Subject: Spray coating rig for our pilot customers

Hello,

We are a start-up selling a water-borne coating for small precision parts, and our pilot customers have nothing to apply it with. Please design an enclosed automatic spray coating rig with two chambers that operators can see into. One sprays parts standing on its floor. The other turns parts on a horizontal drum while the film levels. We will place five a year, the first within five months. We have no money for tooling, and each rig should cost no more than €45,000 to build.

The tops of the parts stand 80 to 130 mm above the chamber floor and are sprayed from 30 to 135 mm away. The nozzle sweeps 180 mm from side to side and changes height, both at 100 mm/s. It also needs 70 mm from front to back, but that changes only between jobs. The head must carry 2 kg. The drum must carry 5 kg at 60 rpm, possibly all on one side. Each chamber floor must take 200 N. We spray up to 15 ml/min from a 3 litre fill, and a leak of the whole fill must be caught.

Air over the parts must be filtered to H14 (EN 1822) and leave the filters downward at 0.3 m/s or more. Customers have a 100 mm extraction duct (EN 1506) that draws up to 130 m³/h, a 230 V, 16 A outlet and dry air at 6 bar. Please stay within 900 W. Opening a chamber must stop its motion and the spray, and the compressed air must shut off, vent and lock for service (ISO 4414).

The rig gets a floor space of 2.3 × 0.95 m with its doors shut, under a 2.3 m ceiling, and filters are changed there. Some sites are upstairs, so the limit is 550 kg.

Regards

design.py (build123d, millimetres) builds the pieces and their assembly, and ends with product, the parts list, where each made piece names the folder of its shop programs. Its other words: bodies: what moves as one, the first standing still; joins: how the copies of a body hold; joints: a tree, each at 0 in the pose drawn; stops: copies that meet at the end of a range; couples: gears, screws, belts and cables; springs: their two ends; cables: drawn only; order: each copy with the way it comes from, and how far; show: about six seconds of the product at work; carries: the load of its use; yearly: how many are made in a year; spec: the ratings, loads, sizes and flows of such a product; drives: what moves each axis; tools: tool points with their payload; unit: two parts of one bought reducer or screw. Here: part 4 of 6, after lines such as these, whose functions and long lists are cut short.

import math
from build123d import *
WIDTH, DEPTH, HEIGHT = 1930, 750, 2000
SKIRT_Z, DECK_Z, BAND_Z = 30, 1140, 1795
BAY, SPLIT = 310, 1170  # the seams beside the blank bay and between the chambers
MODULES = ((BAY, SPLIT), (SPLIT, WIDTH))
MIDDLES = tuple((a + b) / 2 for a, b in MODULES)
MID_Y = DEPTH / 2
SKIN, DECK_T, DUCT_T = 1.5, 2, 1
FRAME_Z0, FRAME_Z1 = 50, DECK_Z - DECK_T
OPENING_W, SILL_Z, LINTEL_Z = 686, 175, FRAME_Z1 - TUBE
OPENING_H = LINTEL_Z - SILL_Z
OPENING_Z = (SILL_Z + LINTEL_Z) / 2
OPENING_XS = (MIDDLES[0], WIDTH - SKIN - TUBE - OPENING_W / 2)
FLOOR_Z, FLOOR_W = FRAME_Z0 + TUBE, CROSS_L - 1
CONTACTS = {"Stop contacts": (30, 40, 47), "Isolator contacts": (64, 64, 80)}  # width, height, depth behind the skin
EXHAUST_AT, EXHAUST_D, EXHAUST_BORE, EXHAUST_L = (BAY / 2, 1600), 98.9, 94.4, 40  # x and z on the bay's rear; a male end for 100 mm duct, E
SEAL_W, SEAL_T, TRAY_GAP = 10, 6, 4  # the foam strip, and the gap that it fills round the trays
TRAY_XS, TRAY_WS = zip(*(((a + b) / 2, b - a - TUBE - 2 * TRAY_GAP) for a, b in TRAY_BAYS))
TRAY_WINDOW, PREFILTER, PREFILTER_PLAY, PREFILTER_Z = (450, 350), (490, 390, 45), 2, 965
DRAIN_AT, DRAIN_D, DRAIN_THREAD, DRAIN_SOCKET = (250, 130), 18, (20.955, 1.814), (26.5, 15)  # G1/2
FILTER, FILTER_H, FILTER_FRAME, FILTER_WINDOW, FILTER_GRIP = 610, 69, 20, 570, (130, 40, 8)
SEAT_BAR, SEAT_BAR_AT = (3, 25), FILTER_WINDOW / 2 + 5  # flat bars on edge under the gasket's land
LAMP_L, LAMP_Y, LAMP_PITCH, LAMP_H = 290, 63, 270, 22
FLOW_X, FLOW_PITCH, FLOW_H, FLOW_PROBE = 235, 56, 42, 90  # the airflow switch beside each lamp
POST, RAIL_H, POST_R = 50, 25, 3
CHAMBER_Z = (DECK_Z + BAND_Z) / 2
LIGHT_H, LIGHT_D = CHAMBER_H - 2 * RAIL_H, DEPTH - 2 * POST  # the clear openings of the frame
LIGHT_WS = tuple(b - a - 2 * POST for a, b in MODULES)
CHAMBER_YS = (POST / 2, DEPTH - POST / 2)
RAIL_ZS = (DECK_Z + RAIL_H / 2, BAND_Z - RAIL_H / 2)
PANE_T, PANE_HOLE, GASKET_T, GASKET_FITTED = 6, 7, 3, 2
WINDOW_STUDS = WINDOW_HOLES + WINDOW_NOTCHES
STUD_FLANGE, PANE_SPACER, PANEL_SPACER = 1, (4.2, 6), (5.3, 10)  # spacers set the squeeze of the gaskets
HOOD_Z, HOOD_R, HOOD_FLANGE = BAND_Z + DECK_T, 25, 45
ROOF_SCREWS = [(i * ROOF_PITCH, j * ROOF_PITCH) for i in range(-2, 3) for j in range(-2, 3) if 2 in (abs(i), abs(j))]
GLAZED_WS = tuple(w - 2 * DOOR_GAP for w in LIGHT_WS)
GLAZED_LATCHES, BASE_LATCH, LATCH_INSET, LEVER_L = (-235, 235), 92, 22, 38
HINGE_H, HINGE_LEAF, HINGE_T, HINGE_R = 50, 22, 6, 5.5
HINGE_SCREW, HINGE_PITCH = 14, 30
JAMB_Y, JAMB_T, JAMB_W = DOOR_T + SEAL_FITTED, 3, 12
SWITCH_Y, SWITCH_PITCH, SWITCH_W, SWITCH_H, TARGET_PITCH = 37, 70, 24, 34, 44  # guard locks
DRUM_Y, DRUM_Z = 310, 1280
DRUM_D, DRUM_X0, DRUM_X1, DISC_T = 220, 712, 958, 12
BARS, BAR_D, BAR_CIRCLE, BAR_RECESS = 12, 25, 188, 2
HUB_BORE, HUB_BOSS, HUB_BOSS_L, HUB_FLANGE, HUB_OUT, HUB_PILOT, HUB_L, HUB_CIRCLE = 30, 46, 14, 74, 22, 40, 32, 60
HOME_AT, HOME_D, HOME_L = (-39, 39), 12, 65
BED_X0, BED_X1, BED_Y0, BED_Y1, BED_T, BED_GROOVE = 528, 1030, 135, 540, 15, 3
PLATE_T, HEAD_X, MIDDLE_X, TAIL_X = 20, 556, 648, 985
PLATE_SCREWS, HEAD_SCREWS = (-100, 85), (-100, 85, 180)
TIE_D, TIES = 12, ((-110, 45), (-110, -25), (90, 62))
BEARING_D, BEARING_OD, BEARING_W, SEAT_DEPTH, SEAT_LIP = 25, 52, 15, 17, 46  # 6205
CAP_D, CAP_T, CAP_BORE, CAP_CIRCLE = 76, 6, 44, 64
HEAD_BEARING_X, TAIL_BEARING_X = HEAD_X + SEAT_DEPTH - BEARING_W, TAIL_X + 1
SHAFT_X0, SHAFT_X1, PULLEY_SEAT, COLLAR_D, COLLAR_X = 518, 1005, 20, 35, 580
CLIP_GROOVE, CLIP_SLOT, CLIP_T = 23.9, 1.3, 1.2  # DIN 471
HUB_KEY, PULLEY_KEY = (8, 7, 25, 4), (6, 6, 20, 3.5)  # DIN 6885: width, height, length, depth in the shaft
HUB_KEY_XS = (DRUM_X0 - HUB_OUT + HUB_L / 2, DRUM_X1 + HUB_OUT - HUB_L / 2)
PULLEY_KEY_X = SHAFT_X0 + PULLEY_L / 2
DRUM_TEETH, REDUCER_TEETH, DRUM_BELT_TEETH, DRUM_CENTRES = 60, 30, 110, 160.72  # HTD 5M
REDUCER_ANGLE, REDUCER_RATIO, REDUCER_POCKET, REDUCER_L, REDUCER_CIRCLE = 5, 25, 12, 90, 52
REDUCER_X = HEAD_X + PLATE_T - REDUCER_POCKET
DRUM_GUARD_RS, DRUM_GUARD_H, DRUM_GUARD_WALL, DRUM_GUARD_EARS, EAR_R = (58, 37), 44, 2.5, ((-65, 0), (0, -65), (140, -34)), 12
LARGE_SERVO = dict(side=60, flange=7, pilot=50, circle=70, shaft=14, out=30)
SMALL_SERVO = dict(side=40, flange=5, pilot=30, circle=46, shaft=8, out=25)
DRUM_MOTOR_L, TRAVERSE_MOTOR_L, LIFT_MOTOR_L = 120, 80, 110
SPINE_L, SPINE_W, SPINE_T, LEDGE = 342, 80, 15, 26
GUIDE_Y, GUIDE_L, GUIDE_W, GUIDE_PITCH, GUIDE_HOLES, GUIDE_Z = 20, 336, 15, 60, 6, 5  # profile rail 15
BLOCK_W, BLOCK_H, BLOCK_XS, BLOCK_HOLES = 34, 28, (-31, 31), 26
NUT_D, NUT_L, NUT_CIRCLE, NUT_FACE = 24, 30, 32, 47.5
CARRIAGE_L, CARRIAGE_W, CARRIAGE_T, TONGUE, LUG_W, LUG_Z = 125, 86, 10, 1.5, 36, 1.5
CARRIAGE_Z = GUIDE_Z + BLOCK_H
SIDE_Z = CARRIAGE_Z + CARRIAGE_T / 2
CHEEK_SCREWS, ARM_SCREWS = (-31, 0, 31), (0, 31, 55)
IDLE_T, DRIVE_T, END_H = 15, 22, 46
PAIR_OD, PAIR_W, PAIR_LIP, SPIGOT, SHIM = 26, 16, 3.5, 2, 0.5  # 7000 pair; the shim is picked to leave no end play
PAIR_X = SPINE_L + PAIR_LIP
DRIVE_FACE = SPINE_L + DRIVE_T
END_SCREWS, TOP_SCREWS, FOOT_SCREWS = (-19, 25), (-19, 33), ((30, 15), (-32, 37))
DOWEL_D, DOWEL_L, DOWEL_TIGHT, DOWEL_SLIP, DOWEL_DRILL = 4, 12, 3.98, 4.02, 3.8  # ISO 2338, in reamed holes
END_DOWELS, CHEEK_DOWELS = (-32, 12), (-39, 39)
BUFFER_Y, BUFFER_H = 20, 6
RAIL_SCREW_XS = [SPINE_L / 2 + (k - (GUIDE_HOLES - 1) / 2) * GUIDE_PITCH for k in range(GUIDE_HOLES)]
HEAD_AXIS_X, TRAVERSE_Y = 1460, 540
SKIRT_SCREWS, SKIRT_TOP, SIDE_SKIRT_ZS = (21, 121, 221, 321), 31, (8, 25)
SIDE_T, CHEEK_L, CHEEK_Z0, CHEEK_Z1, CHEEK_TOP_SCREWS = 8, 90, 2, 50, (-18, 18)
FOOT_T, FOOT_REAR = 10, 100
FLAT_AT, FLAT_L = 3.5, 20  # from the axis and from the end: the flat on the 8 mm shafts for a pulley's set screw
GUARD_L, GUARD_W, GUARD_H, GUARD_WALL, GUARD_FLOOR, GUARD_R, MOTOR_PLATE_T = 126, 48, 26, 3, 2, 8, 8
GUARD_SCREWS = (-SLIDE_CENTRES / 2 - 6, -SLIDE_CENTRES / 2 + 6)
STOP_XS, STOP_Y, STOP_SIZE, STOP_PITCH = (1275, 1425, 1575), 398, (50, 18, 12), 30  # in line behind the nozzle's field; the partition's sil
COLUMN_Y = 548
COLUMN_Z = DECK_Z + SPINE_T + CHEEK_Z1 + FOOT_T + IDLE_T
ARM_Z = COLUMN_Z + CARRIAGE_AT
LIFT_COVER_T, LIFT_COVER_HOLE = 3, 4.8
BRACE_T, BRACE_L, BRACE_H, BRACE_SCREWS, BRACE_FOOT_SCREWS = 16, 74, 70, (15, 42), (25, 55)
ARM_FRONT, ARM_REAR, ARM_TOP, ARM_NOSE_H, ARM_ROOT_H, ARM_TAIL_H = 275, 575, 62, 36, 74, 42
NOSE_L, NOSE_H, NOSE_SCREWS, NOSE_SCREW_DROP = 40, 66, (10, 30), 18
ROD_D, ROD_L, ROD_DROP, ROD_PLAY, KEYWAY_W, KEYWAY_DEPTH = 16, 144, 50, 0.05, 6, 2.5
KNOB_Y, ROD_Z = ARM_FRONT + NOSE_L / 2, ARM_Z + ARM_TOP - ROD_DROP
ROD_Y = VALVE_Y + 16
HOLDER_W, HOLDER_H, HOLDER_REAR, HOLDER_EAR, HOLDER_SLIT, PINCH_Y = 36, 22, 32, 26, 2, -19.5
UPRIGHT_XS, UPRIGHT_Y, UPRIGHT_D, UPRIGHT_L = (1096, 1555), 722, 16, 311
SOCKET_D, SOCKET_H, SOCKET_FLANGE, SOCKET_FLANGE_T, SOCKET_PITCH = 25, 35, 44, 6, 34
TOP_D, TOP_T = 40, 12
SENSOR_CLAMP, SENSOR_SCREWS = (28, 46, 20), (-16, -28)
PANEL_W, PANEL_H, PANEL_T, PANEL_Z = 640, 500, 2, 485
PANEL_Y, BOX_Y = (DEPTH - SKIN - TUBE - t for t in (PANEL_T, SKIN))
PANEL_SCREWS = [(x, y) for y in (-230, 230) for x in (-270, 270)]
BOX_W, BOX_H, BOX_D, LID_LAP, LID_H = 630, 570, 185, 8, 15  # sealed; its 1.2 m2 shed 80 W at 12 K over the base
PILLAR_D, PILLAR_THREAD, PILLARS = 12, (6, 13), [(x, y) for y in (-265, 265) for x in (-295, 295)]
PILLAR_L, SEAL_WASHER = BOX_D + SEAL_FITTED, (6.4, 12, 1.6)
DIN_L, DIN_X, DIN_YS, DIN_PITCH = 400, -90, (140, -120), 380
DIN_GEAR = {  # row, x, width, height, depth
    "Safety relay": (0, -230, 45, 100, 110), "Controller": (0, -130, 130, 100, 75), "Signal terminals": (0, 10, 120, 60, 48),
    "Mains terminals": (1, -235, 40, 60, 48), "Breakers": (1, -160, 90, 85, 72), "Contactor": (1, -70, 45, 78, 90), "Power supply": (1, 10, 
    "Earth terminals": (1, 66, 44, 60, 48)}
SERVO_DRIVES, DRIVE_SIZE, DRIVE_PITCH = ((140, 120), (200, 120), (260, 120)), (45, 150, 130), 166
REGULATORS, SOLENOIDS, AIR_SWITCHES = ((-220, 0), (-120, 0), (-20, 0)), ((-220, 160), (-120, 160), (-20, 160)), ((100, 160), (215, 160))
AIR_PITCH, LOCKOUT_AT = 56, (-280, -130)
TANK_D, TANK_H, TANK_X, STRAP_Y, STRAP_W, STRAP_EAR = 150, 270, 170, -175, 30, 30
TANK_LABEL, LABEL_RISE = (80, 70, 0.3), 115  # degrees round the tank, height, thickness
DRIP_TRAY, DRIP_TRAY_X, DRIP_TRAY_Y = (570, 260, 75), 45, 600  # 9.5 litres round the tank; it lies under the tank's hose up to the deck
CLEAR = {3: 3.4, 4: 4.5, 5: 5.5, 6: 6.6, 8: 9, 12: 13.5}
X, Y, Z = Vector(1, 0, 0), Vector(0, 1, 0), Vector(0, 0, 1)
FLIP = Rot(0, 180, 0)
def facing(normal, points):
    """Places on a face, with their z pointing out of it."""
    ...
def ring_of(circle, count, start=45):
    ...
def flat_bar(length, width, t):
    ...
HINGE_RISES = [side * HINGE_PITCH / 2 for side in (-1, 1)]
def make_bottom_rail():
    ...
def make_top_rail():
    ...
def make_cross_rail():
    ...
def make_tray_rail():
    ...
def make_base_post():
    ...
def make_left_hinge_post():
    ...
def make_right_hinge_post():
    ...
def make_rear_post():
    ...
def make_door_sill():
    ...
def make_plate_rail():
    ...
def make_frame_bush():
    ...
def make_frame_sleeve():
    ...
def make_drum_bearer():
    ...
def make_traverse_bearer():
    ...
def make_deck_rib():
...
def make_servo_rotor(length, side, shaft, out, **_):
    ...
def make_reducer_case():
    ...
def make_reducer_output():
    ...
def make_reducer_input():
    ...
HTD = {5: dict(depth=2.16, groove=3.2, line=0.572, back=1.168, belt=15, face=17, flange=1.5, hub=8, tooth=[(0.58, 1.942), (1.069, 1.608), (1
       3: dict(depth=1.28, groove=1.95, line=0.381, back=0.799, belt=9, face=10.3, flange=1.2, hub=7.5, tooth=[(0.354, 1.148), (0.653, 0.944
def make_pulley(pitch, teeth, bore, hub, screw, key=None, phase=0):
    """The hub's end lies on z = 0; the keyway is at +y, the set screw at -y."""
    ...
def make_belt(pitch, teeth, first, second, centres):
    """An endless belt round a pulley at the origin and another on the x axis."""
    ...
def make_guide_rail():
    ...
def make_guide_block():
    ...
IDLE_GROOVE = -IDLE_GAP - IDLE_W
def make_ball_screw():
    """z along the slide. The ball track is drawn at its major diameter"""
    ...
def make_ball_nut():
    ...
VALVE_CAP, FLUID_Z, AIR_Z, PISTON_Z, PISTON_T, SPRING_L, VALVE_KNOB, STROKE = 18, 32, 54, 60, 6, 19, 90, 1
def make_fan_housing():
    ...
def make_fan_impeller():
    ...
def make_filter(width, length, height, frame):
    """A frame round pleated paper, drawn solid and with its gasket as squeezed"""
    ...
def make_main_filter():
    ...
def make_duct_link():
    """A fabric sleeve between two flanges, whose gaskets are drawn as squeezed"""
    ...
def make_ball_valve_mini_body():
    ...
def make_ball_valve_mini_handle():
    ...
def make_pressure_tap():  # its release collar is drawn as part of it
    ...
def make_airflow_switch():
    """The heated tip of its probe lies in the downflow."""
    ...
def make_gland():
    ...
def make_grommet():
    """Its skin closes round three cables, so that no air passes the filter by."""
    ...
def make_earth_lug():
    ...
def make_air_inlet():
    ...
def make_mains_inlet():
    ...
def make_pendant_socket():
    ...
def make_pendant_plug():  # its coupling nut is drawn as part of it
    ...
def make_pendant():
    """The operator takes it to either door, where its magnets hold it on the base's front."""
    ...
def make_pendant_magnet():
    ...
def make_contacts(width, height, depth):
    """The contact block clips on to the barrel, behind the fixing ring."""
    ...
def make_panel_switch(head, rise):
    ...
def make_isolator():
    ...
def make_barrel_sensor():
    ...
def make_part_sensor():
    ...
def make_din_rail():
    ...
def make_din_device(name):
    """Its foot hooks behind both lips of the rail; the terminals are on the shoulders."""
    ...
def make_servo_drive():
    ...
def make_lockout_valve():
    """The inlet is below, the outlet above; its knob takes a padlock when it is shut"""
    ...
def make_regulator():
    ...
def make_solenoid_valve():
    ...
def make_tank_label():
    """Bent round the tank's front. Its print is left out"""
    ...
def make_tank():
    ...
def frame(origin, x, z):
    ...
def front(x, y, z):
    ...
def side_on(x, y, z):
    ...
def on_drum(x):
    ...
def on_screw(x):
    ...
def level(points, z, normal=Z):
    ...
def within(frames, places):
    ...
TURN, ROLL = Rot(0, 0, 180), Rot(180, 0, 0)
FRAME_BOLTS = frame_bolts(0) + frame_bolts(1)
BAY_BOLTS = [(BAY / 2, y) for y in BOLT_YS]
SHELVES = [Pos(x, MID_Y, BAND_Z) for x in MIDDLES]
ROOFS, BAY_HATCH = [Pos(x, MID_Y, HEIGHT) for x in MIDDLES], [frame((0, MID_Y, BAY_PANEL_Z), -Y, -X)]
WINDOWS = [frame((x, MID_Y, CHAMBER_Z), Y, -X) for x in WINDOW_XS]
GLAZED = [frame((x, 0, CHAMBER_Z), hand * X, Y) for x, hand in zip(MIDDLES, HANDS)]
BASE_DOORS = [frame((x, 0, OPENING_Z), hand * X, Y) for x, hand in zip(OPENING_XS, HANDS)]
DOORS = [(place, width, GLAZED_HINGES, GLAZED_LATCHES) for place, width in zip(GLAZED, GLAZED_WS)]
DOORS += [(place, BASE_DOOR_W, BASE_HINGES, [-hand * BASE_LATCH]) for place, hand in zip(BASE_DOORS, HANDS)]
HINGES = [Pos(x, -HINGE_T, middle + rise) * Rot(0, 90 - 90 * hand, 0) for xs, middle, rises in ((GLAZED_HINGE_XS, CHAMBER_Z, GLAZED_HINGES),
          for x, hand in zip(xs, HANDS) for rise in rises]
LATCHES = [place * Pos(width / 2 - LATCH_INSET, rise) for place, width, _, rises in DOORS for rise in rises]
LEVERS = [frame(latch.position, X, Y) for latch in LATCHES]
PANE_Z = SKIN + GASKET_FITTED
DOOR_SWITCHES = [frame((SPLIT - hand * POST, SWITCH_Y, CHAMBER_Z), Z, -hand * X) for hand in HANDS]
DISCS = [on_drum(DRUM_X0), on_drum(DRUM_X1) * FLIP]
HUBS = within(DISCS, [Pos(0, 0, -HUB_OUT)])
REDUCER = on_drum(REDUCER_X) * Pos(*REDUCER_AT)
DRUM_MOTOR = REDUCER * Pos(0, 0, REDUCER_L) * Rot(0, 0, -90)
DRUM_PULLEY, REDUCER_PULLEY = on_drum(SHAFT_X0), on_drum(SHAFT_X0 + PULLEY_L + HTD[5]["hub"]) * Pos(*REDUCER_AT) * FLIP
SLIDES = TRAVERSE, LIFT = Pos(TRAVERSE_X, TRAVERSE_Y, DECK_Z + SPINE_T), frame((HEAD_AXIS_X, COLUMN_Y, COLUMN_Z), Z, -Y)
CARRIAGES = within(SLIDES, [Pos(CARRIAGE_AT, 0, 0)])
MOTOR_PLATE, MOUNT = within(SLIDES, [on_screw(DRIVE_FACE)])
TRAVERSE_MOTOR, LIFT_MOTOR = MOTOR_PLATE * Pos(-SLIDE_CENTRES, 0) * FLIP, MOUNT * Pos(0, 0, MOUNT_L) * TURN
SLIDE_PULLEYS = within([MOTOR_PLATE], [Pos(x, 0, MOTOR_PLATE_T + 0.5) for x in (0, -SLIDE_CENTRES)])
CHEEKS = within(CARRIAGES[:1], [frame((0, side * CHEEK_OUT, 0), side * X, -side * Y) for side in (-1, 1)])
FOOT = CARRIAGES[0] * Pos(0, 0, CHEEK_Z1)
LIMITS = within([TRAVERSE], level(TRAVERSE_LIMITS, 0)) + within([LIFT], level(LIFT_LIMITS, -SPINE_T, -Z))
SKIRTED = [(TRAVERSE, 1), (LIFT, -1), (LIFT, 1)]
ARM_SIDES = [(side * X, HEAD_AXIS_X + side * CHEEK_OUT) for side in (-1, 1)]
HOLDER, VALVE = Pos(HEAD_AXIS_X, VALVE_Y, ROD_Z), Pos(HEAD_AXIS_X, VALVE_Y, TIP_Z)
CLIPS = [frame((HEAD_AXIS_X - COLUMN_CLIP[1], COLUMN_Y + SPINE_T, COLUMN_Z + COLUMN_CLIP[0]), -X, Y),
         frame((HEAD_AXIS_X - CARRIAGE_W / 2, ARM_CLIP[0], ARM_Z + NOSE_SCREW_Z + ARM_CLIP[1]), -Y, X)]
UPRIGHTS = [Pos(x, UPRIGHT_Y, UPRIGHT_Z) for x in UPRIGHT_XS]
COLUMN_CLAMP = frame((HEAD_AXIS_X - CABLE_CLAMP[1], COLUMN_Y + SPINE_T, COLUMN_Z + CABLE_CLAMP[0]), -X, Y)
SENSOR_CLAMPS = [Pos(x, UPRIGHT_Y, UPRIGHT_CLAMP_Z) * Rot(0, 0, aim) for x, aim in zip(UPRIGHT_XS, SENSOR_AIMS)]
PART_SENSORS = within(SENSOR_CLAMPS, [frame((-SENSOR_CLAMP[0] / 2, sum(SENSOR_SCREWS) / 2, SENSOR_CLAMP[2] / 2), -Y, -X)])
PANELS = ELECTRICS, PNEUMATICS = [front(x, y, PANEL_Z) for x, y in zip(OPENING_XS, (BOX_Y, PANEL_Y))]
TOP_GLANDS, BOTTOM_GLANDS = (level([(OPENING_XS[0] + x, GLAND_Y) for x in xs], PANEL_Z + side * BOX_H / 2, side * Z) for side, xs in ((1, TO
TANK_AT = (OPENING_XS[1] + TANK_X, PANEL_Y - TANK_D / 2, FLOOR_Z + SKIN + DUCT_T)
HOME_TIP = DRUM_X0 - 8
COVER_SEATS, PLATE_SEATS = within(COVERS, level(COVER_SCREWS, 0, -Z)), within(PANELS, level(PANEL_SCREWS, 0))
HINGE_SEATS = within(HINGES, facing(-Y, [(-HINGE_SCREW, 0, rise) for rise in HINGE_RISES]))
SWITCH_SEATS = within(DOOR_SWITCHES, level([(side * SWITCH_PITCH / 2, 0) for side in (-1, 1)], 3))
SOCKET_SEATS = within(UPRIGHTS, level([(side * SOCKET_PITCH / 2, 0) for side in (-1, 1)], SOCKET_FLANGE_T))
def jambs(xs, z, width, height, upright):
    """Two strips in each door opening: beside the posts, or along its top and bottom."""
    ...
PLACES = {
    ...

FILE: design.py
    "Stop clinch nut": level(STOP_SCREWS, FRAME_Z1, -Z),
    "Stop screw": level(STOP_SCREWS, DECK_Z + STOP_SIZE[2] - 5.5),
    # control box and pneumatic plate
    "Control box": [ELECTRICS],
    "Box side": within([ELECTRICS], [side_on(side * (BOX_W - SKIN) / 2, 0, 0) for side in (-1, 1)]),
    "Box gland": TOP_GLANDS + BOTTOM_GLANDS,
    "Box gland nut": within(TOP_GLANDS + BOTTOM_GLANDS, [Pos(0, 0, -SKIN) * FLIP]),
    "Lid pillar": within([ELECTRICS], level(PILLARS, 0)),
    "Pillar screw": within([ELECTRICS], level(PILLARS, -SKIN, -Z)),
    "Box lid": [ELECTRICS * Pos(0, 0, PILLAR_L + SKIN) * FLIP],
    "Lid seal": [ELECTRICS * Pos(0, 0, PILLAR_L) * FLIP],
    "Lid washer": within([ELECTRICS], level(PILLARS, PILLAR_L + SKIN)),
    "Lid screw": within([ELECTRICS], level(PILLARS, PILLAR_L + SKIN + SEAL_WASHER[2])),
    "Pneumatic plate": [PNEUMATICS],
    "Plate rivet nut": within([ELECTRICS], level(PANEL_SCREWS, -SKIN)) + within([PNEUMATICS], level(PANEL_SCREWS, -PANEL_T)),
    "Plate screw": PLATE_SEATS,
    "Gear rivet nut": within([ELECTRICS], level(DIN_SCREWS + DRIVE_SCREWS, 0)) + within([PNEUMATICS], level(AIR_SCREWS + STRAP_SCREWS, 0)),
    "DIN rail": within([ELECTRICS], [Pos(DIN_X, y) for y in DIN_YS]),
    "DIN rail screw": within([ELECTRICS], level(DIN_SCREWS, 1)),
    **{name: [ELECTRICS * Pos(x, DIN_YS[row])] for name, (row, x, *_) in DIN_GEAR.items()},
    "Servo drive": within([ELECTRICS], [Pos(x, y) * Rot(0, 0, 90) for x, y in SERVO_DRIVES]),
    "Drive screw": within([ELECTRICS], level(DRIVE_SCREWS, 3)),
    "Lockout valve": within([PNEUMATICS], level([LOCKOUT_AT], 0)),
    "Regulator": within([PNEUMATICS], level(REGULATORS, 0)),
    "Solenoid valve": within([PNEUMATICS], level(SOLENOIDS, 0)),
    "Pressure switch": within([PNEUMATICS], level(AIR_SWITCHES[:1], 0)),
    "Filter switch": within([PNEUMATICS], level(AIR_SWITCHES[1:], 0)),
    "Air gear screw": within([PNEUMATICS], level(AIR_SCREWS, 3)),
    "Drip tray": [Pos(OPENING_XS[1] + DRIP_TRAY_X, DRIP_TRAY_Y, FLOOR_Z + SKIN)],
    "Pressure tank": [Pos(*TANK_AT)],
    "Tank label": [Pos(*TANK_AT) * Pos(0, 0, LABEL_RISE)],
    "Tank strap": [frame((TANK_AT[0], PANEL_Y, PANEL_Z + STRAP_Y), -X, Z)],
    "Strap screw": within([PNEUMATICS], level(STRAP_SCREWS, SKIN)),
    # chambers
    "Chamber post": [*(Pos(x, CHAMBER_YS[1], CHAMBER_Z) for a, b in MODULES for x in (a + POST / 2, b - POST / 2))],
    "Chamber hinge post": [Pos(BAY + POST / 2, POST / 2, CHAMBER_Z), Pos(WIDTH - POST / 2, POST / 2, CHAMBER_Z) * FLIP],
    "Chamber latch post": [Pos(SPLIT - POST / 2, POST / 2, CHAMBER_Z), Pos(SPLIT + POST / 2, POST / 2, CHAMBER_Z) * FLIP],
    **{f"{name} chamber rail": [*(Pos(x, CHAMBER_YS[0], z) for z in RAIL_ZS), Pos(x, CHAMBER_YS[1], RAIL_ZS[1]) * ROLL] for name, x in zip(("Left", "Right"), MIDDLES)},
    **{f"{name} rear sill": [Pos(x, CHAMBER_YS[1], RAIL_ZS[0])] for name, x in zip(("Left", "Right"), MIDDLES)},
    **{f"{name} rear wall": [front(x, DEPTH - POST_R, CHAMBER_Z)] for name, x in zip(("Left", "Right"), MIDDLES)},
    "Chamber jamb": [place for x, width in zip(MIDDLES, LIGHT_WS) for place in jambs([x], CHAMBER_Z, width, LIGHT_H, True)],
    **{f"{name} jamb rail": jambs([x], CHAMBER_Z, width, LIGHT_H, False) for name, x, width in zip(("Left", "Right"), MIDDLES, LIGHT_WS)},
    "Chamber side rail": [Pos(x, MID_Y, z) for x in (BAY + POST / 2, SPLIT + POST / 2, WIDTH - POST / 2) for z in RAIL_ZS],
    "Bay wall": [side_on(BAY + POST_R, MID_Y, CHAMBER_Z)],
    "Window frame": WINDOWS,
    "Window stud": within(WINDOWS, level(WINDOW_STUDS, SKIN)),
    "Window gasket": within(WINDOWS, [Pos(0, 0, SKIN)]),
    "Window pane": within(WINDOWS, [Pos(0, 0, PANE_Z)]),
    "Window spacer": within(WINDOWS, level(WINDOW_STUDS, SKIN + STUD_FLANGE)),
    "Window nut": within(WINDOWS, level(WINDOW_STUDS, PANE_Z + PANE_T)),
    "Frame bolt": level(FRAME_BOLTS, DECK_Z + RAIL_H),
    "Rail sleeve": level(FRAME_BOLTS, DECK_Z) + level(FRAME_BOLTS, BAND_Z - RAIL_H),
    "Door switch": DOOR_SWITCHES,
    "Switch rivet nut": within(SWITCH_SEATS, [Pos(0, 0, -3)]),
    "Switch screw": SWITCH_SEATS,
    "Upright foot": UPRIGHTS,
    "Sill rivet nut": within(SOCKET_SEATS, [Pos(0, 0, -SOCKET_FLANGE_T)]),
    "Upright foot screw": SOCKET_SEATS,
    "Upright": UPRIGHTS,
    "Upright set screw": within(UPRIGHTS, facing(-Y, [(0, -UPRIGHT_D / 2 - 5, SOCKET_H - 10)])),
    "Upright top": within(UPRIGHTS, [Pos(0, 0, UPRIGHT_L)]),
    "Upright top screw": within(UPRIGHTS, [Pos(0, 0, UPRIGHT_L + TOP_T)]),
    "Sensor clamp": SENSOR_CLAMPS,
    "Sensor clamp screw": within(SENSOR_CLAMPS, facing(X, [(UPRIGHT_D / 2 + 6, 0, SENSOR_CLAMP[2] / 2)])),
    "Part sensor": PART_SENSORS,
    "Part sensor screw": within(PART_SENSORS, level([(y - sum(SENSOR_SCREWS) / 2, 0) for y in SENSOR_SCREWS], 11)),
    # band and roof
    "Left shelf": SHELVES[:1],
    "Right shelf": SHELVES[1:],
    "Seat bar": within(SHELVES, [Rot(0, 0, 90 * k) * Pos(SEAT_BAR[0] / 2, -SEAT_BAR_AT, -SEAT_BAR[1] / 2) for k in range(4)]),
    "Shelf clinch nut": within(SHELVES, level(FILTER_CLAMPS, 0, -Z)),
    "Lamp clinch nut": [shelf * seat for shelf, more in zip(SHELVES, FLOW_SCREWS) for seat in level(LAMP_SCREWS + more, DECK_T)],
    "Lamp": level([(x, LAMP_Y) for x in MIDDLES], BAND_Z, -Z),
    "Airflow switch": level([(x + hand * FLOW_X, LAMP_Y) for x, hand in zip(MIDDLES, HANDS)], BAND_Z, -Z),
    "Lamp screw": [shelf * seat for shelf, more in zip(SHELVES, FLOW_SCREWS) for seat in level(LAMP_SCREWS + more, -3, -Z)],
    "Grommet": level(GROMMETS, BAND_Z),
    "Main filter": within(SHELVES, [Pos(0, 0, DECK_T)]),
    "Filter clamp": within(SHELVES, [Pos(x, y, DECK_T) * Rot(0, 0, 90 * (k // 2)) for k, (x, y) in enumerate(FILTER_CLAMPS)]),
    "Filter screw": within(SHELVES, level(FILTER_CLAMPS, 2 * DECK_T + FILTER_H)),
    "Left hood": [Pos(BAY, 0, HOOD_Z)],
    "Right hood": [Pos(SPLIT, 0, HOOD_Z)],
    "Bay cover": [Pos(SKIN, 0, DECK_Z)],
    "Bay end": [side_on(0, 0, DECK_Z)],
    "Hood end": [side_on(WIDTH - SKIN, 0, HOOD_Z)],
    "Exhaust spigot": facing(Y, [(EXHAUST_AT[0], DEPTH, EXHAUST_AT[1])]),
    "Canopy nut": level(FRAME_BOLTS, HOOD_Z + SKIN) + level(BAY_BOLTS, DECK_Z + SKIN),
    "Hood bolt": level(FRAME_BOLTS, BAND_Z - RAIL_H, -Z),
    "Bay bolt": level(BAY_BOLTS, LINTEL_Z, -Z),
    "Roof gasket": ROOFS,
    "Roof panel": within(ROOFS, [Pos(0, 0, GASKET_FITTED)]),
    "Bay gasket": BAY_HATCH,
    "Bay panel": within(BAY_HATCH, [Pos(0, 0, GASKET_FITTED)]),
    "Panel clinch nut": within(ROOFS + BAY_HATCH, level(ROOF_SCREWS, -SKIN, -Z)),
    "Panel spacer": within(ROOFS + BAY_HATCH, level(ROOF_SCREWS, 0)),
    "Panel screw": within(ROOFS + BAY_HATCH, level(ROOF_SCREWS, GASKET_FITTED + SKIN)),
    # doors
    **{f"{name} {piece}": [place * Pos(0, 0, z)] for name, place in zip(("Left", "Right"), GLAZED) for piece, z in (("glazed door", 0), ("pane gasket", SKIN), ("pane", PANE_Z))},
    **{f"{name} door seal": [front(x, JAMB_Y, CHAMBER_Z)] for name, x in zip(("Left", "Right"), MIDDLES)},
    "Base door seal": [front(x, JAMB_Y, OPENING_Z) for x in OPENING_XS],
    "Left base door": BASE_DOORS[:1],
    "Right base door": BASE_DOORS[1:],
    "Door stud": [place * spot for place, width in zip(GLAZED, GLAZED_WS) for spot in level(pane_studs(width) + target_studs(width), SKIN)],
    "Pane spacer": [place * spot for place, width in zip(GLAZED, GLAZED_WS) for spot in level(pane_studs(width), SKIN + STUD_FLANGE)],
    "Pane nut": [place * spot for place, width in zip(GLAZED, GLAZED_WS) for spot in level(pane_studs(width), PANE_Z + PANE_T) + level(target_studs(width), SKIN + 8)],
    "Door target": [place * Pos(width / 2 - LATCH_INSET, 0, SKIN) * Rot(0, 0, 90) for place, width in zip(GLAZED, GLAZED_WS)],
    "Door clinch nut": [place * spot for place, width, hinges, _ in DOORS for spot in level(door_hinge_holes(width, hinges), SKIN)],
    "Hinge fixed leaf": HINGES,
    "Hinge door leaf": HINGES,
    "Hinge rivet nut": within(HINGE_SEATS, [Pos(0, 0, -HINGE_T)]),
    "Hinge post screw": HINGE_SEATS,
    "Hinge door screw": within(HINGES, facing(-Y, [(HINGE_SCREW, 0, rise) for rise in HINGE_RISES])),
    "Latch body": LEVERS,
    "Latch wing": LEVERS,
    "Latch nut": within(LATCHES, [Pos(0, 0, SKIN) * Rot(0, 0, 30)]),
    "Latch cam": LATCHES,
    # drum
    "Drum bed": [Pos(0, 0, DECK_Z)],
    "Bed screw": level(BED_SCREWS, DECK_Z + BED_T),
    "Head plate": [on_drum(HEAD_X)],
    "Support plate": [on_drum(MIDDLE_X), on_drum(TAIL_X)],
    "Standing screw": level([(x + PLATE_T / 2, DRUM_Y + y) for x, ys in ((HEAD_X, HEAD_SCREWS), (MIDDLE_X, PLATE_SCREWS), (TAIL_X, PLATE_SCREWS)) for y in ys], DECK_Z + 6.5, -Z),
    "Tie rod": within([on_drum(HEAD_X + PLATE_T)], level(TIES, 0)),
    "Tie screw": within([on_drum(HEAD_X)], level(TIES, 0, -Z)) + within([on_drum(MIDDLE_X)], level(TIES, PLATE_T)),
    "Drum shaft": [on_drum(SHAFT_X0)],
    "Hub key": [frame((x, DRUM_Y, DRUM_Z + HUB_BORE / 2 - HUB_KEY[3]), X, Z) for x in HUB_KEY_XS],
    "Pulley key": [Pos(PULLEY_KEY_X, DRUM_Y, DRUM_Z + PULLEY_SEAT / 2 - PULLEY_KEY[3])],
    "Drum hub": HUBS,
    "Hub screw": within(HUBS, level(ring_of(HUB_CIRCLE, 4), HUB_BOSS_L, -Z)),
    "Hub set screw": within(HUBS, facing(-Y, [(0, -SHAFT_STEPS[4][0] / 2 - 8, HUB_BOSS_L / 2)])),
    "Drum disc": DISCS,
    "Drum bar": within(DISCS[:1], level(ring_of(BAR_CIRCLE, BARS, 15), DISC_T - BAR_RECESS)),
    "Bar screw": within(DISCS, level(ring_of(BAR_CIRCLE, BARS, 15), 0, -Z)),
    "Home flag": within(DISCS[:1], level([HOME_AT], 0, -Z)),
    "Home sensor": [on_drum(HOME_TIP) * Pos(*HOME_AT)],

    "Home sensor nut": [on_drum(MIDDLE_X + PLATE_T) * Pos(*HOME_AT), on_drum(MIDDLE_X) * Pos(*HOME_AT) * FLIP],
    "Drum bearing inner": [on_drum(HEAD_BEARING_X), on_drum(TAIL_BEARING_X)],
    "Drum bearing outer": [on_drum(HEAD_BEARING_X), on_drum(TAIL_BEARING_X)],
    "Shaft circlip": [on_drum(HEAD_BEARING_X - CLIP_T), on_drum(SHAFT_GROOVES[1])],
    "Shaft seal": [on_drum(MIDDLE_X + SEAT_DEPTH) * FLIP],
    "Bearing cap": [on_drum(HEAD_X - CAP_T)],
    "Cap screw": within([on_drum(HEAD_X - CAP_T)], level(ring_of(CAP_CIRCLE, 4), 0, -Z)),
    "Reducer case": [REDUCER],
    "Reducer output": [REDUCER],
    "Reducer input": [REDUCER],
    "Reducer screw": within([REDUCER], level(ring_of(REDUCER_CIRCLE, 4), HEAD_X - REDUCER_X, -Z)),
    "Drum motor": [DRUM_MOTOR],
    "Drum motor rotor": [DRUM_MOTOR],
    "Drum motor screw": within([DRUM_MOTOR], level(ring_of(LARGE_SERVO["circle"], 4), LARGE_SERVO["flange"])),
    "Drum pulley": [DRUM_PULLEY],
    "Drum pulley screw": within([DRUM_PULLEY], facing(-Y, [(0, -SHAFT_STEPS[0][0] / 2 - 12, HTD[5]["hub"] / 2)])),
    "Reducer pulley": [REDUCER_PULLEY],
    "Reducer pulley screw": within([REDUCER_PULLEY], facing(-Y, [(0, -7 - 8, HTD[5]["hub"] / 2)])),
    "Drum belt": [on_drum(SHAFT_X0 + HTD[5]["hub"] + 2.5) * Rot(0, 0, REDUCER_ANGLE)],
    "Drum belt guard": [on_drum(HEAD_X)],
    "Drum guard screw": within([on_drum(HEAD_X)], level(DRUM_GUARD_EARS, -3, -Z)),
    # slides: the traverse's copies first, then the lift's
    "Traverse bed": [TRAVERSE],
    "Column": [LIFT],
    "Guide rail": within(SLIDES, [Pos(SPINE_L / 2, GUIDE_Y, GUIDE_Z)]),
    "Guide screw": within(SLIDES, level([(x, GUIDE_Y) for x in RAIL_SCREW_XS], GUIDE_Z + 9.7)),
    "Guide block": within(CARRIAGES, [Pos(x, GUIDE_Y, GUIDE_Z) for x in BLOCK_XS]),
    "Carriage": CARRIAGES,
    "Block screw": within(CARRIAGES, level(BLOCK_SCREWS, CARRIAGE_Z + CARRIAGE_T - 4.2)),
    "Ball screw": within(SLIDES, [on_screw(0)]),
    "Ball nut": within(CARRIAGES, [on_screw(NUT_FACE)]),
    "Nut screw": within(CARRIAGES, facing(X, [(NUT_FACE + 10, y, z) for y, z in NUT_HOLES])),
    "Idle end": within(SLIDES, [Pos(-IDLE_T, 0, 0)]),
    "Drive end": within(SLIDES, [Pos(SPINE_L, 0, 0)]),
    "End screw": within(SLIDES, facing(-X, [(6 - IDLE_T, y, END_SCREW_Z) for y in END_SCREWS]) + facing(X, [(DRIVE_FACE - 13, y, END_SCREW_Z) for y in END_SCREWS])),
    "Spine dowel": within(SLIDES, [side_on(x - DOWEL_L / 2, y, END_SCREW_Z) for x in (0, SPINE_L) for y in END_DOWELS]),
    "Buffer": within(SLIDES, facing(X, [(0, BUFFER_Y, SIDE_Z)]) + facing(-X, [(SPINE_L, BUFFER_Y, SIDE_Z)])),
    "Fixed bearing inner": within(SLIDES, [on_screw(PAIR_X)]),
    "Fixed bearing outer": within(SLIDES, [on_screw(PAIR_X)]),
    "Bearing shim": within(SLIDES, [on_screw(PAIR_X + PAIR_W)]),
    "Screw lock nut": within(SLIDES, [on_screw(PAIR_X + PAIR_W)]),
    "Idle bearing inner": within(SLIDES, [on_screw(IDLE_GROOVE)]),
    "Idle bearing outer": within(SLIDES, [on_screw(IDLE_GROOVE)]),
    "Screw circlip": within(SLIDES, [on_screw(IDLE_GROOVE - 0.8)]),
    "Limit sensor": LIMITS,
    "Limit screw": within(LIMITS, [Pos(0, 0, 7)]),
    "Traverse screw": level(TRAVERSE_SCREWS, DECK_Z + SPINE_T - 6.5),
    "Traverse motor plate": [MOTOR_PLATE],
    "Motor plate screw": within([MOTOR_PLATE], level(MOTOR_HOLES, MOTOR_PLATE_T)),
    "Traverse motor": [TRAVERSE_MOTOR],
    "Traverse motor rotor": [TRAVERSE_MOTOR],
    "Traverse motor screw": within([TRAVERSE_MOTOR], level(MOTOR_HOLES, SMALL_SERVO["flange"])),
    "Traverse motor nut": within([TRAVERSE_MOTOR], level(MOTOR_HOLES, -MOTOR_PLATE_T, -Z)),
    "Traverse pulley": SLIDE_PULLEYS,
    "Traverse pulley screw": within(SLIDE_PULLEYS, facing(-Y, [(0, -FLAT_AT - 4, HTD[3]["hub"] / 2)])),
    "Traverse belt": [SLIDE_PULLEYS[0] * Pos(0, 0, HTD[3]["hub"] + 1.85) * TURN],
    "Belt guard": [MOTOR_PLATE * Pos(0, 0, MOTOR_PLATE_T)],
    "Guard screw": within([MOTOR_PLATE], level([(x, 0) for x in GUARD_SCREWS], MOTOR_PLATE_T + GUARD_H)),
    "Traverse cover": [TRAVERSE * Pos(COVER_X, 0, END_H)],
    "Traverse skirt": [TRAVERSE * front(COVER_X, -SPINE_W / 2, SKIRT_Y)],
    "Traverse cover screw": within([TRAVERSE], level(COVER_HOLES, END_H + SKIN)),
    "Skirt screw": within([TRAVERSE], facing(-Y, [(x, -SPINE_W / 2 - SKIN, END_SCREW_Z) for x in SKIRT_SCREWS])),
    "Lift cover": [LIFT * Pos(COVER_X, 0, END_H)],
    "Lift cover screw": within([LIFT], level(COVER_HOLES, END_H + LIFT_COVER_T)),
    "Side skirt": [slide * front(COVER_X, (side * (SPINE_W + SKIN) + SKIN) / 2, SKIRT_TOP / 2) for slide, side in SKIRTED],
    "Side skirt screw": [slide * seat for slide, side in SKIRTED for seat in facing(side * Y, [(x, side * (SPINE_W / 2 + SKIN), z) for x in END_XS for z in SIDE_SKIRT_ZS])],
    "Cheek": CHEEKS,
    "Cheek screw": within(CHEEKS, level([(x, SIDE_Z) for x in CHEEK_SCREWS], 0, -Z)),
    "Column foot": [FOOT],
    "Cheek dowel": within([FOOT], level([(x, SIDE_T / 2 - CHEEK_OUT) for x in CHEEK_DOWELS], -DOWEL_L / 2)),
    "Foot dowel": within([FOOT], level(FOOT_DOWELS, FOOT_T - DOWEL_L / 2)),
    "Foot top screw": within([FOOT], level(FOOT_TO_CHEEK, FOOT_T)),
    "Foot under screw": within([FOOT], level(FOOT_TO_COLUMN, 5.5, -Z)),
    "Column brace": [side_on(HEAD_AXIS_X - BRACE_T / 2, COLUMN_Y + SPINE_T, COLUMN_Z - IDLE_T)],
    "Brace screw": within([LIFT], level([(x, 0) for x in BRACE_SCREWS], -6)),
    "Lift motor mount": [MOUNT],
    "Coupling": [MOUNT * Pos(0, 0, 17)],
    "Lift motor": [LIFT_MOTOR],
    "Lift motor rotor": [LIFT_MOTOR],
    "Lift motor screw": within([LIFT_MOTOR], level(MOTOR_HOLES, SMALL_SERVO["flange"])),
    # arm and valve
    "Left arm plate": [side_on(HEAD_AXIS_X - CHEEK_OUT, 0, ARM_Z)],
    "Right arm plate": [side_on(HEAD_AXIS_X + CARRIAGE_W / 2, 0, ARM_Z)],
    "Arm screw": [place for way, x in ARM_SIDES for place in facing(way, [(x, ARM_ROOT, ARM_Z + z) for z in ARM_SCREWS] + [(x, ARM_FRONT + y, ARM_Z + NOSE_SCREW_Z) for y in NOSE_SCREWS])],
    "Arm nose": [Pos(HEAD_AXIS_X, KNOB_Y, ROD_Z)],
    "Rod bush": [place for side in (-1, 1) for place in facing(side * Y, [(HEAD_AXIS_X, KNOB_Y + side * NOSE_L / 2, ROD_Z)])],
    "Clamp knob": [Pos(HEAD_AXIS_X, KNOB_Y, ROD_Z + ROD_D / 2 - KEYWAY_DEPTH)],
    "Reach rod": [frame((HEAD_AXIS_X, ROD_Y, ROD_Z), X, Y)],
    "Valve holder": [HOLDER],
    "Pinch screw": within([HOLDER], facing(X, [(HOLDER_W / 2, PINCH_Y, 0)])),
    "Holder set screw": within([HOLDER], facing(X, [((ROD_D - ROD_PLAY) / 2 + 10, HOLDER_REAR - 8, 0)])),
    "Valve body": [VALVE],
    "Valve air cap": [VALVE],
    "Valve needle": [VALVE],
    "Valve spring": [VALVE * Pos(0, 0, PISTON_Z + PISTON_T)],
    "Valve knob": [VALVE],
    "Hose clip": CLIPS,
    "Clip screw": within(CLIPS, [Pos(0, 0, 2)]),
    "Cable clamp": [COLUMN_CLAMP],
    "Clamp screw": [COLUMN_CLAMP * Pos(0, 0, 2)],
}


def copies(name, piece):
    return [place * piece for place in PLACES[name]]


if __name__ == "__main__":
    assembly = Compound(children=[
        *copies("Bottom rail", make_bottom_rail()),  # Bottom rail
        *copies("Top rail", make_top_rail()),  # Top rail
        *copies("Cross rail", make_cross_rail()),  # Cross rail
        *copies("Tray rail", make_tray_rail()),  # Tray rail
        *copies("Frame bush", make_frame_bush()),  # Frame bush
        *copies("Frame sleeve", make_frame_sleeve()),  # Frame sleeve
        *copies("Base post", make_base_post()),  # Base post
        *copies("Left hinge post", make_left_hinge_post()),  # Left hinge post
        *copies("Right hinge post", make_right_hinge_post()),  # Right hinge post
        *copies("Rear post", make_rear_post()),  # Rear post
        *copies("Door sill", make_door_sill()),  # Door sill
        *copies("Plate rail", make_plate_rail()),  # Plate rail
        *copies("Drum bearer", make_drum_bearer()),  # Drum bearer
        *copies("Traverse bearer", make_traverse_bearer()),  # Traverse bearer
        *copies("Deck rib", make_deck_rib()),  # Deck rib
        *copies("Floor", make_floor()),  # Floor
        *copies("Base jamb", make_base_jamb()),  # Base jamb
        *copies("Base jamb rail", make_base_jamb_rail()),  # Base jamb rail
        *copies("Front skin", make_front_skin()),  # Front skin
        *copies("Rear skin", make_rear_skin()),  # Rear skin
        *copies("Left skin", make_left_skin()),  # Left skin
        *copies("Right skin", make_right_skin()),  # Right skin
        *copies("Foot weld nut", make_nut(12, 19, 10)),  # Foot weld nut
        *copies("Foot lock nut", make_nut(12, 18, 6)),  # Foot lock nut
        *copies("Levelling foot", make_levelling_foot()),  # Levelling foot
        *copies("Earth stud", make_weld_stud(6, 12)),  # Earth stud
        *copies("Earth lug", make_earth_lug()),  # Earth lug
        *copies("Earth nut", make_nut(6, 10, 6, flange=14.2)),  # Earth nut
        *copies("Rear cover", make_rear_cover()),  # Rear cover
        *copies("Cover rivet nut", make_rivet_nut(5)),  # Cover rivet nut
        *copies("Cover screw", make_button_screw(5, 16)),  # Cover screw
        *copies("Handle", make_handle()),  # Handle
        *copies("Handle screw", make_button_screw(5, 12)),  # Handle screw
        *copies("Fan box", make_fan_box()),  # Fan box
        *copies("Return tray", make_return_tray()),  # Return tray
        *copies("Spray tray", make_spray_tray()),  # Spray tray
        *copies("Tray side", make_tray_side()),  # Tray side
        *copies("Blind side", make_blind_side()),  # Blind side
        *copies("Tray rivet nut", make_rivet_nut(5)),  # Tray rivet nut
        *copies("Tray spacer", make_ring(*PANEL_SPACER, TRAY_GAP)),  # Tray spacer
        *copies("Tray screw", make_button_screw(5, 16)),  # Tray screw
        *copies("Tray seal", flat_bar(OPENING_W - 1, SEAL_W, SEAL_T)),  # Tray seal
        *copies("Fan box seal", flat_bar(TRAY_WS[0] + 2 * TRAY_GAP - 1, SEAL_W, SEAL_T)),  # Fan box seal
        *copies("Side seal", make_side_seal()),  # Side seal
        *copies("Duct link", make_duct_link()),  # Duct link
        *copies("Link screw", make_button_screw(5, 8)),  # Link screw
        *copies("Prefilter ledge", make_prefilter_ledge()),  # Prefilter ledge
        *copies("Prefilter curb", make_prefilter_curb()),  # Prefilter curb
        *copies("Prefilter", make_filter(*PREFILTER, 18)),  # Prefilter
        *copies("Pan runner", make_pan_runner()),  # Pan runner
        *copies("Pan stop", make_pan_stop()),  # Pan stop
        *copies("Catch pan", make_catch_pan()),  # Catch pan
        *copies("Drain socket", make_ring(DRAIN_THREAD[0], *DRAIN_SOCKET)),  # Drain socket
        *copies("Drain cock", make_ball_valve_mini_body()),  # Drain cock
        *copies("Drain cock handle", make_ball_valve_mini_handle()),  # Drain cock handle
        *copies("Pressure tap", make_pressure_tap()),  # Pressure tap
        *copies("Tap clinch nut", make_clinch_nut(5)),  # Tap clinch nut
        *copies("Slot cover", make_slot_cover()),  # Slot cover
        *copies("Slot clinch nut", make_clinch_nut(5)),  # Slot clinch nut
        *copies("Thumb screw", make_thumb_screw(5, 8)),  # Thumb screw
        *copies("Drum deck", make_drum_deck()),  # Drum deck
        *copies("Spray deck", make_spray_deck()),  # Spray deck
        *copies("Grate", make_grate()),  # Grate
        *copies("Fan shelf", make_fan_shelf()),  # Fan shelf
        *copies("Fan", make_fan_housing()),  # Fan
        *copies("Fan impeller", make_fan_impeller()),  # Fan impeller
        *copies("Fan clinch nut", make_clinch_nut(5)),  # Fan clinch nut
        *copies("Fan screw", make_cap_screw(5, 12)),  # Fan screw
        *copies("Cable gland", make_gland()),  # Cable gland
        *copies("Gland nut", make_nut(25, 32, 6)),  # Gland nut
        *copies("Mains inlet", make_mains_inlet()),  # Mains inlet
        *copies("Mains inlet nut", make_nut(25, 32, 6)),  # Mains inlet nut
        *copies("Air inlet", make_air_inlet()),  # Air inlet
        *copies("Air inlet nut", make_nut(20, 24, 6)),  # Air inlet nut
        *copies("Emergency stop", make_panel_switch(40, 39)),  # Emergency stop
        *copies("Isolator", make_isolator()),  # Isolator
        *copies("Pendant", make_pendant()),  # Pendant
        *copies("Pendant magnet", make_pendant_magnet()),  # Pendant magnet
        *copies("Pendant plug", make_pendant_plug()),  # Pendant plug
        *copies("Pendant socket", make_pendant_socket()),  # Pendant socket
        *copies("Pendant socket nut", make_nut(25, 32, 6)),  # Pendant socket nut
        *copies("Button nut", make_round_nut(22, 29, 6)),  # Button nut
        *copies("Stop contacts", make_contacts(*CONTACTS["Stop contacts"])),  # Stop contacts
        *copies("Isolator contacts", make_contacts(*CONTACTS["Isolator contacts"])),  # Isolator contacts
        *copies("Work stop", make_work_stop()),  # Work stop
        *copies("Stop clinch nut", make_clinch_nut(5)),  # Stop clinch nut
        *copies("Stop screw", make_cap_screw(5, 12)),  # Stop screw
        *copies("Control box", make_control_box()),  # Control box
        *copies("Box side", make_box_side()),  # Box side
        *copies("Box gland", make_gland()),  # Box gland
        *copies("Box gland nut", make_nut(25, 32, 6)),  # Box gland nut
        *copies("Lid pillar", make_lid_pillar()),  # Lid pillar
        *copies("Pillar screw", make_button_screw(6, 12)),  # Pillar screw
        *copies("Box lid", make_box_lid()),  # Box lid
        *copies("Lid seal", make_door_seal(BOX_W + SEAL_W, BOX_H + SEAL_W)),  # Lid seal
        *copies("Lid washer", make_ring(*SEAL_WASHER)),  # Lid washer
        *copies("Lid screw", make_button_screw(6, 12)),  # Lid screw
        *copies("Pneumatic plate", make_pneumatic_plate()),  # Pneumatic plate
        *copies("Plate rivet nut", make_rivet_nut(5)),  # Plate rivet nut
        *copies("Plate screw", make_button_screw(5, 16)),  # Plate screw
        *copies("Gear rivet nut", make_rivet_nut(4)),  # Gear rivet nut
        *copies("DIN rail", make_din_rail()),  # DIN rail
        *copies("DIN rail screw", make_button_screw(4, 12)),  # DIN rail screw
        *copies("Safety relay", make_din_device("Safety relay")),  # Safety relay
        *copies("Controller", make_din_device("Controller")),  # Controller
        *copies("Signal terminals", make_din_device("Signal terminals")),  # Signal terminals
        *copies("Mains terminals", make_din_device("Mains terminals")),  # Mains terminals
        *copies("Breakers", make_din_device("Breakers")),  # Breakers
        *copies("Contactor", make_din_device("Contactor")),  # Contactor
        *copies("Power supply", make_din_device("Power supply")),  # Power supply
        *copies("Earth terminals", make_din_device("Earth terminals")),  # Earth terminals
        *copies("Servo drive", make_servo_drive()),  # Servo drive
        *copies("Drive screw", make_cap_screw(4, 12)),  # Drive screw
        *copies("Lockout valve", make_lockout_valve()),  # Lockout valve
        *copies("Regulator", make_regulator()),  # Regulator
        *copies("Solenoid valve", make_solenoid_valve()),  # Solenoid valve
        *copies("Pressure switch", make_flanged_case(AIR_PITCH + 12, 32, 36, AIR_PITCH, 4)),  # Pressure switch
        *copies("Filter switch", make_flanged_case(AIR_PITCH + 12, 70, 50, AIR_PITCH, 4)),  # Filter switch
        *copies("Air gear screw", make_cap_screw(4, 12)),  # Air gear screw
        *copies("Drip tray", make_drip_tray()),  # Drip tray
        *copies("Pressure tank", make_tank()),  # Pressure tank
        *copies("Tank label", make_tank_label()),  # Tank label
        *copies("Tank strap", make_tank_strap()),  # Tank strap
        *copies("Strap screw", make_button_screw(4, 12)),  # Strap screw
        *copies("Chamber post", make_chamber_post()),  # Chamber post
        *copies("Chamber hinge post", make_chamber_hinge_post()),  # Chamber hinge post
        *copies("Chamber latch post", make_chamber_latch_post()),  # Chamber latch post
        *copies("Left chamber rail", make_left_chamber_rail()),  # Left chamber rail
        *copies("Right chamber rail", make_right_chamber_rail()),  # Right chamber rail
        *copies("Left rear sill", make_left_rear_sill()),  # Left rear sill
        *copies("Right rear sill", make_right_rear_sill()),  # Right rear sill
        *copies("Left rear wall", make_left_rear_wall()),  # Left rear wall
        *copies("Right rear wall", make_right_rear_wall()),  # Right rear wall
        *copies("Chamber jamb", make_chamber_jamb()),  # Chamber jamb
        *copies("Left jamb rail", make_left_jamb_rail()),  # Left jamb rail
        *copies("Right jamb rail", make_right_jamb_rail()),  # Right jamb rail
        *copies("Chamber side rail", make_chamber_side_rail()),  # Chamber side rail
        *copies("Bay wall", make_bay_wall()),  # Bay wall
        *copies("Window frame", make_window_frame()),  # Window frame
        *copies("Window stud", make_weld_stud(4, 16)),  # Window stud
        *copies("Window gasket", make_window_gasket()),  # Window gasket
        *copies("Window pane", make_window_pane()),  # Window pane
        *copies("Window spacer", make_ring(*PANE_SPACER, GASKET_FITTED + PANE_T - STUD_FLANGE)),  # Window spacer
        *copies("Window nut", make_nut(4, 7, 3.6, collar=1.8, flange=10)),  # Window nut
        *copies("Frame bolt", make_cap_screw(8, 40)),  # Frame bolt
        *copies("Rail sleeve", make_rail_sleeve()),  # Rail sleeve
        *copies("Door switch", make_flanged_case(SWITCH_PITCH + 14, SWITCH_W, SWITCH_H, SWITCH_PITCH, 4)),  # Door switch
        *copies("Switch rivet nut", make_rivet_nut(4)),  # Switch rivet nut
        *copies("Switch screw", make_cap_screw(4, 16)),  # Switch screw
        *copies("Upright foot", make_upright_foot()),  # Upright foot
        *copies("Sill rivet nut", make_rivet_nut(4)),  # Sill rivet nut
        *copies("Upright foot screw", make_cap_screw(4, 16)),  # Upright foot screw
        *copies("Upright", make_upright()),  # Upright
        *copies("Upright set screw", make_set_screw(4, 5)),  # Upright set screw
        *copies("Upright top", make_upright_top()),  # Upright top
        *copies("Upright top screw", make_button_screw(6, 20)),  # Upright top screw
        *copies("Sensor clamp", make_sensor_clamp()),  # Sensor clamp
        *copies("Sensor clamp screw", make_set_screw(4, 6)),  # Sensor clamp screw
        *copies("Part sensor", make_part_sensor()),  # Part sensor
        *copies("Part sensor screw", make_cap_screw(3, 16)),  # Part sensor screw
        *copies("Left shelf", make_left_shelf()),  # Left shelf
        *copies("Right shelf", make_right_shelf()),  # Right shelf
        *copies("Seat bar", make_seat_bar()),  # Seat bar
        *copies("Shelf clinch nut", make_clinch_nut(6)),  # Shelf clinch nut
        *copies("Lamp clinch nut", make_clinch_nut(5)),  # Lamp clinch nut
        *copies("Lamp", make_flanged_case(LAMP_L, 22, LAMP_H, LAMP_PITCH, 5)),  # Lamp
        *copies("Airflow switch", make_airflow_switch()),  # Airflow switch
        *copies("Lamp screw", make_button_screw(5, 8)),  # Lamp screw
        *copies("Grommet", make_grommet()),  # Grommet
        *copies("Main filter", make_main_filter()),  # Main filter
        *copies("Filter clamp", make_filter_clamp()),  # Filter clamp
        *copies("Filter screw", make_cap_screw(6, 80)),  # Filter screw
        *copies("Left hood", make_left_hood()),  # Left hood
        *copies("Right hood", make_right_hood()),  # Right hood
        *copies("Bay cover", make_bay_cover()),  # Bay cover
        *copies("Bay end", make_bay_end()),  # Bay end
        *copies("Hood end", make_hood_end()),  # Hood end
        *copies("Exhaust spigot", make_exhaust_spigot()),  # Exhaust spigot
        *copies("Canopy nut", make_nut(8, 13, 8, flange=17.9)),  # Canopy nut
        *copies("Hood bolt", make_cap_screw(8, 40)),  # Hood bolt
        *copies("Bay bolt", make_cap_screw(8, 55)),  # Bay bolt
        *copies("Roof gasket", make_roof_gasket()),  # Roof gasket
        *copies("Roof panel", make_roof_panel()),  # Roof panel
        *copies("Bay gasket", make_roof_gasket()),  # Bay gasket
        *copies("Bay panel", make_bay_panel()),  # Bay panel
        *copies("Panel clinch nut", make_clinch_nut(5)),  # Panel clinch nut
        *copies("Panel spacer", make_ring(*PANEL_SPACER, GASKET_FITTED)),  # Panel spacer
        *copies("Panel screw", make_button_screw(5, 8)),  # Panel screw
        *copies("Left glazed door", make_left_glazed_door()),  # Left glazed door
        *copies("Left pane gasket", make_left_pane_gasket()),  # Left pane gasket
        *copies("Left pane", make_left_pane()),  # Left pane
        *copies("Right glazed door", make_right_glazed_door()),  # Right glazed door
        *copies("Right pane gasket", make_right_pane_gasket()),  # Right pane gasket
        *copies("Right pane", make_right_pane()),  # Right pane
        *copies("Left door seal", make_door_seal(LIGHT_WS[0], LIGHT_H)),  # Left door seal
        *copies("Right door seal", make_door_seal(LIGHT_WS[1], LIGHT_H)),  # Right door seal
        *copies("Base door seal", make_door_seal(OPENING_W, OPENING_H)),  # Base door seal
        *copies("Left base door", make_left_base_door()),  # Left base door
        *copies("Right base door", make_right_base_door()),  # Right base door
        *copies("Door stud", make_weld_stud(4, 16)),  # Door stud
        *copies("Pane spacer", make_ring(*PANE_SPACER, GASKET_FITTED + PANE_T - STUD_FLANGE)),  # Pane spacer
        *copies("Pane nut", make_nut(4, 7, 3.6, collar=1.8, flange=10)),  # Pane nut
        *copies("Door target", make_door_target()),  # Door target
        *copies("Door clinch nut", make_clinch_nut(5)),  # Door clinch nut
        *copies("Hinge fixed leaf", make_hinge_fixed_leaf()),  # Hinge fixed leaf
        *copies("Hinge door leaf", make_hinge_door_leaf()),  # Hinge door leaf
        *copies("Hinge rivet nut", make_rivet_nut(5)),  # Hinge rivet nut
        *copies("Hinge post screw", make_countersunk_screw(5, 20)),  # Hinge post screw
        *copies("Hinge door screw", make_countersunk_screw(5, 10)),  # Hinge door screw
        *copies("Latch body", make_latch_body()),  # Latch body
        *copies("Latch wing", make_latch_wing()),  # Latch wing
        *copies("Latch nut", make_nut(16, 19, 5)),  # Latch nut
        *copies("Latch cam", make_latch_cam()),  # Latch cam
        *copies("Drum bed", make_drum_bed()),  # Drum bed
        *copies("Bed screw", make_cap_screw(8, 30)),  # Bed screw
        *copies("Head plate", make_head_plate()),  # Head plate
        *copies("Support plate", make_support_plate()),  # Support plate
        *copies("Standing screw", make_cap_screw(6, 20)),  # Standing screw
        *copies("Tie rod", make_tie_rod()),  # Tie rod
        *copies("Tie screw", make_button_screw(6, 30)),  # Tie screw
        *copies("Drum shaft", make_drum_shaft()),  # Drum shaft
        *copies("Hub key", make_key(*HUB_KEY)),  # Hub key
        *copies("Pulley key", make_key(*PULLEY_KEY)),  # Pulley key
        *copies("Drum hub", make_drum_hub()),  # Drum hub
        *copies("Hub screw", make_cap_screw(6, 20)),  # Hub screw
        *copies("Hub set screw", make_set_screw(6, 8)),  # Hub set screw
        *copies("Drum disc", make_drum_disc()),  # Drum disc
        *copies("Drum bar", make_drum_bar()),  # Drum bar
        *copies("Bar screw", make_button_screw(8, 25)),  # Bar screw
        *copies("Home flag", make_cap_screw(6, 10)),  # Home flag
        *copies("Home sensor", make_barrel_sensor()),  # Home sensor
        *copies("Home sensor nut", make_nut(12, 18, 6)),  # Home sensor nut
        *copies("Drum bearing inner", make_ring(BEARING_D, 33.6, BEARING_W)),  # Drum bearing inner
        *copies("Drum bearing outer", make_ring(33.7, BEARING_OD, BEARING_W)),  # Drum bearing outer
        *copies("Shaft circlip", make_circlip(CLIP_GROOVE, CLIP_T, 3, 4.4)),  # Shaft circlip
        *copies("Shaft seal", make_shaft_seal()),  # Shaft seal
        *copies("Bearing cap", make_bearing_cap()),  # Bearing cap
        *copies("Cap screw", make_button_screw(5, 14)),  # Cap screw
        *copies("Reducer case", make_reducer_case()),  # Reducer case
        *copies("Reducer output", make_reducer_output()),  # Reducer output
        *copies("Reducer input", make_reducer_input()),  # Reducer input
        *copies("Reducer screw", make_flange_bolt(5, 16, 8, 5.4, 11.8)),  # Reducer screw
        *copies("Drum motor", make_servo(DRUM_MOTOR_L, hole=CLEAR[5], **LARGE_SERVO)),  # Drum motor
        *copies("Drum motor rotor", make_servo_rotor(DRUM_MOTOR_L, **LARGE_SERVO)),  # Drum motor rotor
        *copies("Drum motor screw", make_cap_screw(5, 16)),  # Drum motor screw
        *copies("Drum pulley", make_pulley(5, DRUM_TEETH, PULLEY_SEAT, 50, 6, key=(6, 2.8))),  # Drum pulley
        *copies("Drum pulley screw", make_set_screw(6, 12)),  # Drum pulley screw
        *copies("Reducer pulley", make_pulley(5, REDUCER_TEETH, 14, 33, 5, key=(5, 2.3))),  # Reducer pulley
        *copies("Reducer pulley screw", make_set_screw(5, 8)),  # Reducer pulley screw
        *copies("Drum belt", make_belt(5, DRUM_BELT_TEETH, DRUM_TEETH, REDUCER_TEETH, DRUM_CENTRES)),  # Drum belt
        *copies("Drum belt guard", make_drum_belt_guard()),  # Drum belt guard
        *copies("Drum guard screw", make_cap_screw(4, 10)),  # Drum guard screw
        *copies("Traverse bed", make_traverse_bed()),  # Traverse bed
        *copies("Column", make_column()),  # Column
        *copies("Guide rail", make_guide_rail()),  # Guide rail
        *copies("Guide screw", make_cap_screw(4, 16)),  # Guide screw
        *copies("Guide block", make_guide_block()),  # Guide block
        *copies("Carriage", make_carriage()),  # Carriage
        *copies("Block screw", make_cap_screw(4, 10)),  # Block screw
        *copies("Ball screw", make_ball_screw()),  # Ball screw
        *copies("Ball nut", make_ball_nut()),  # Ball nut
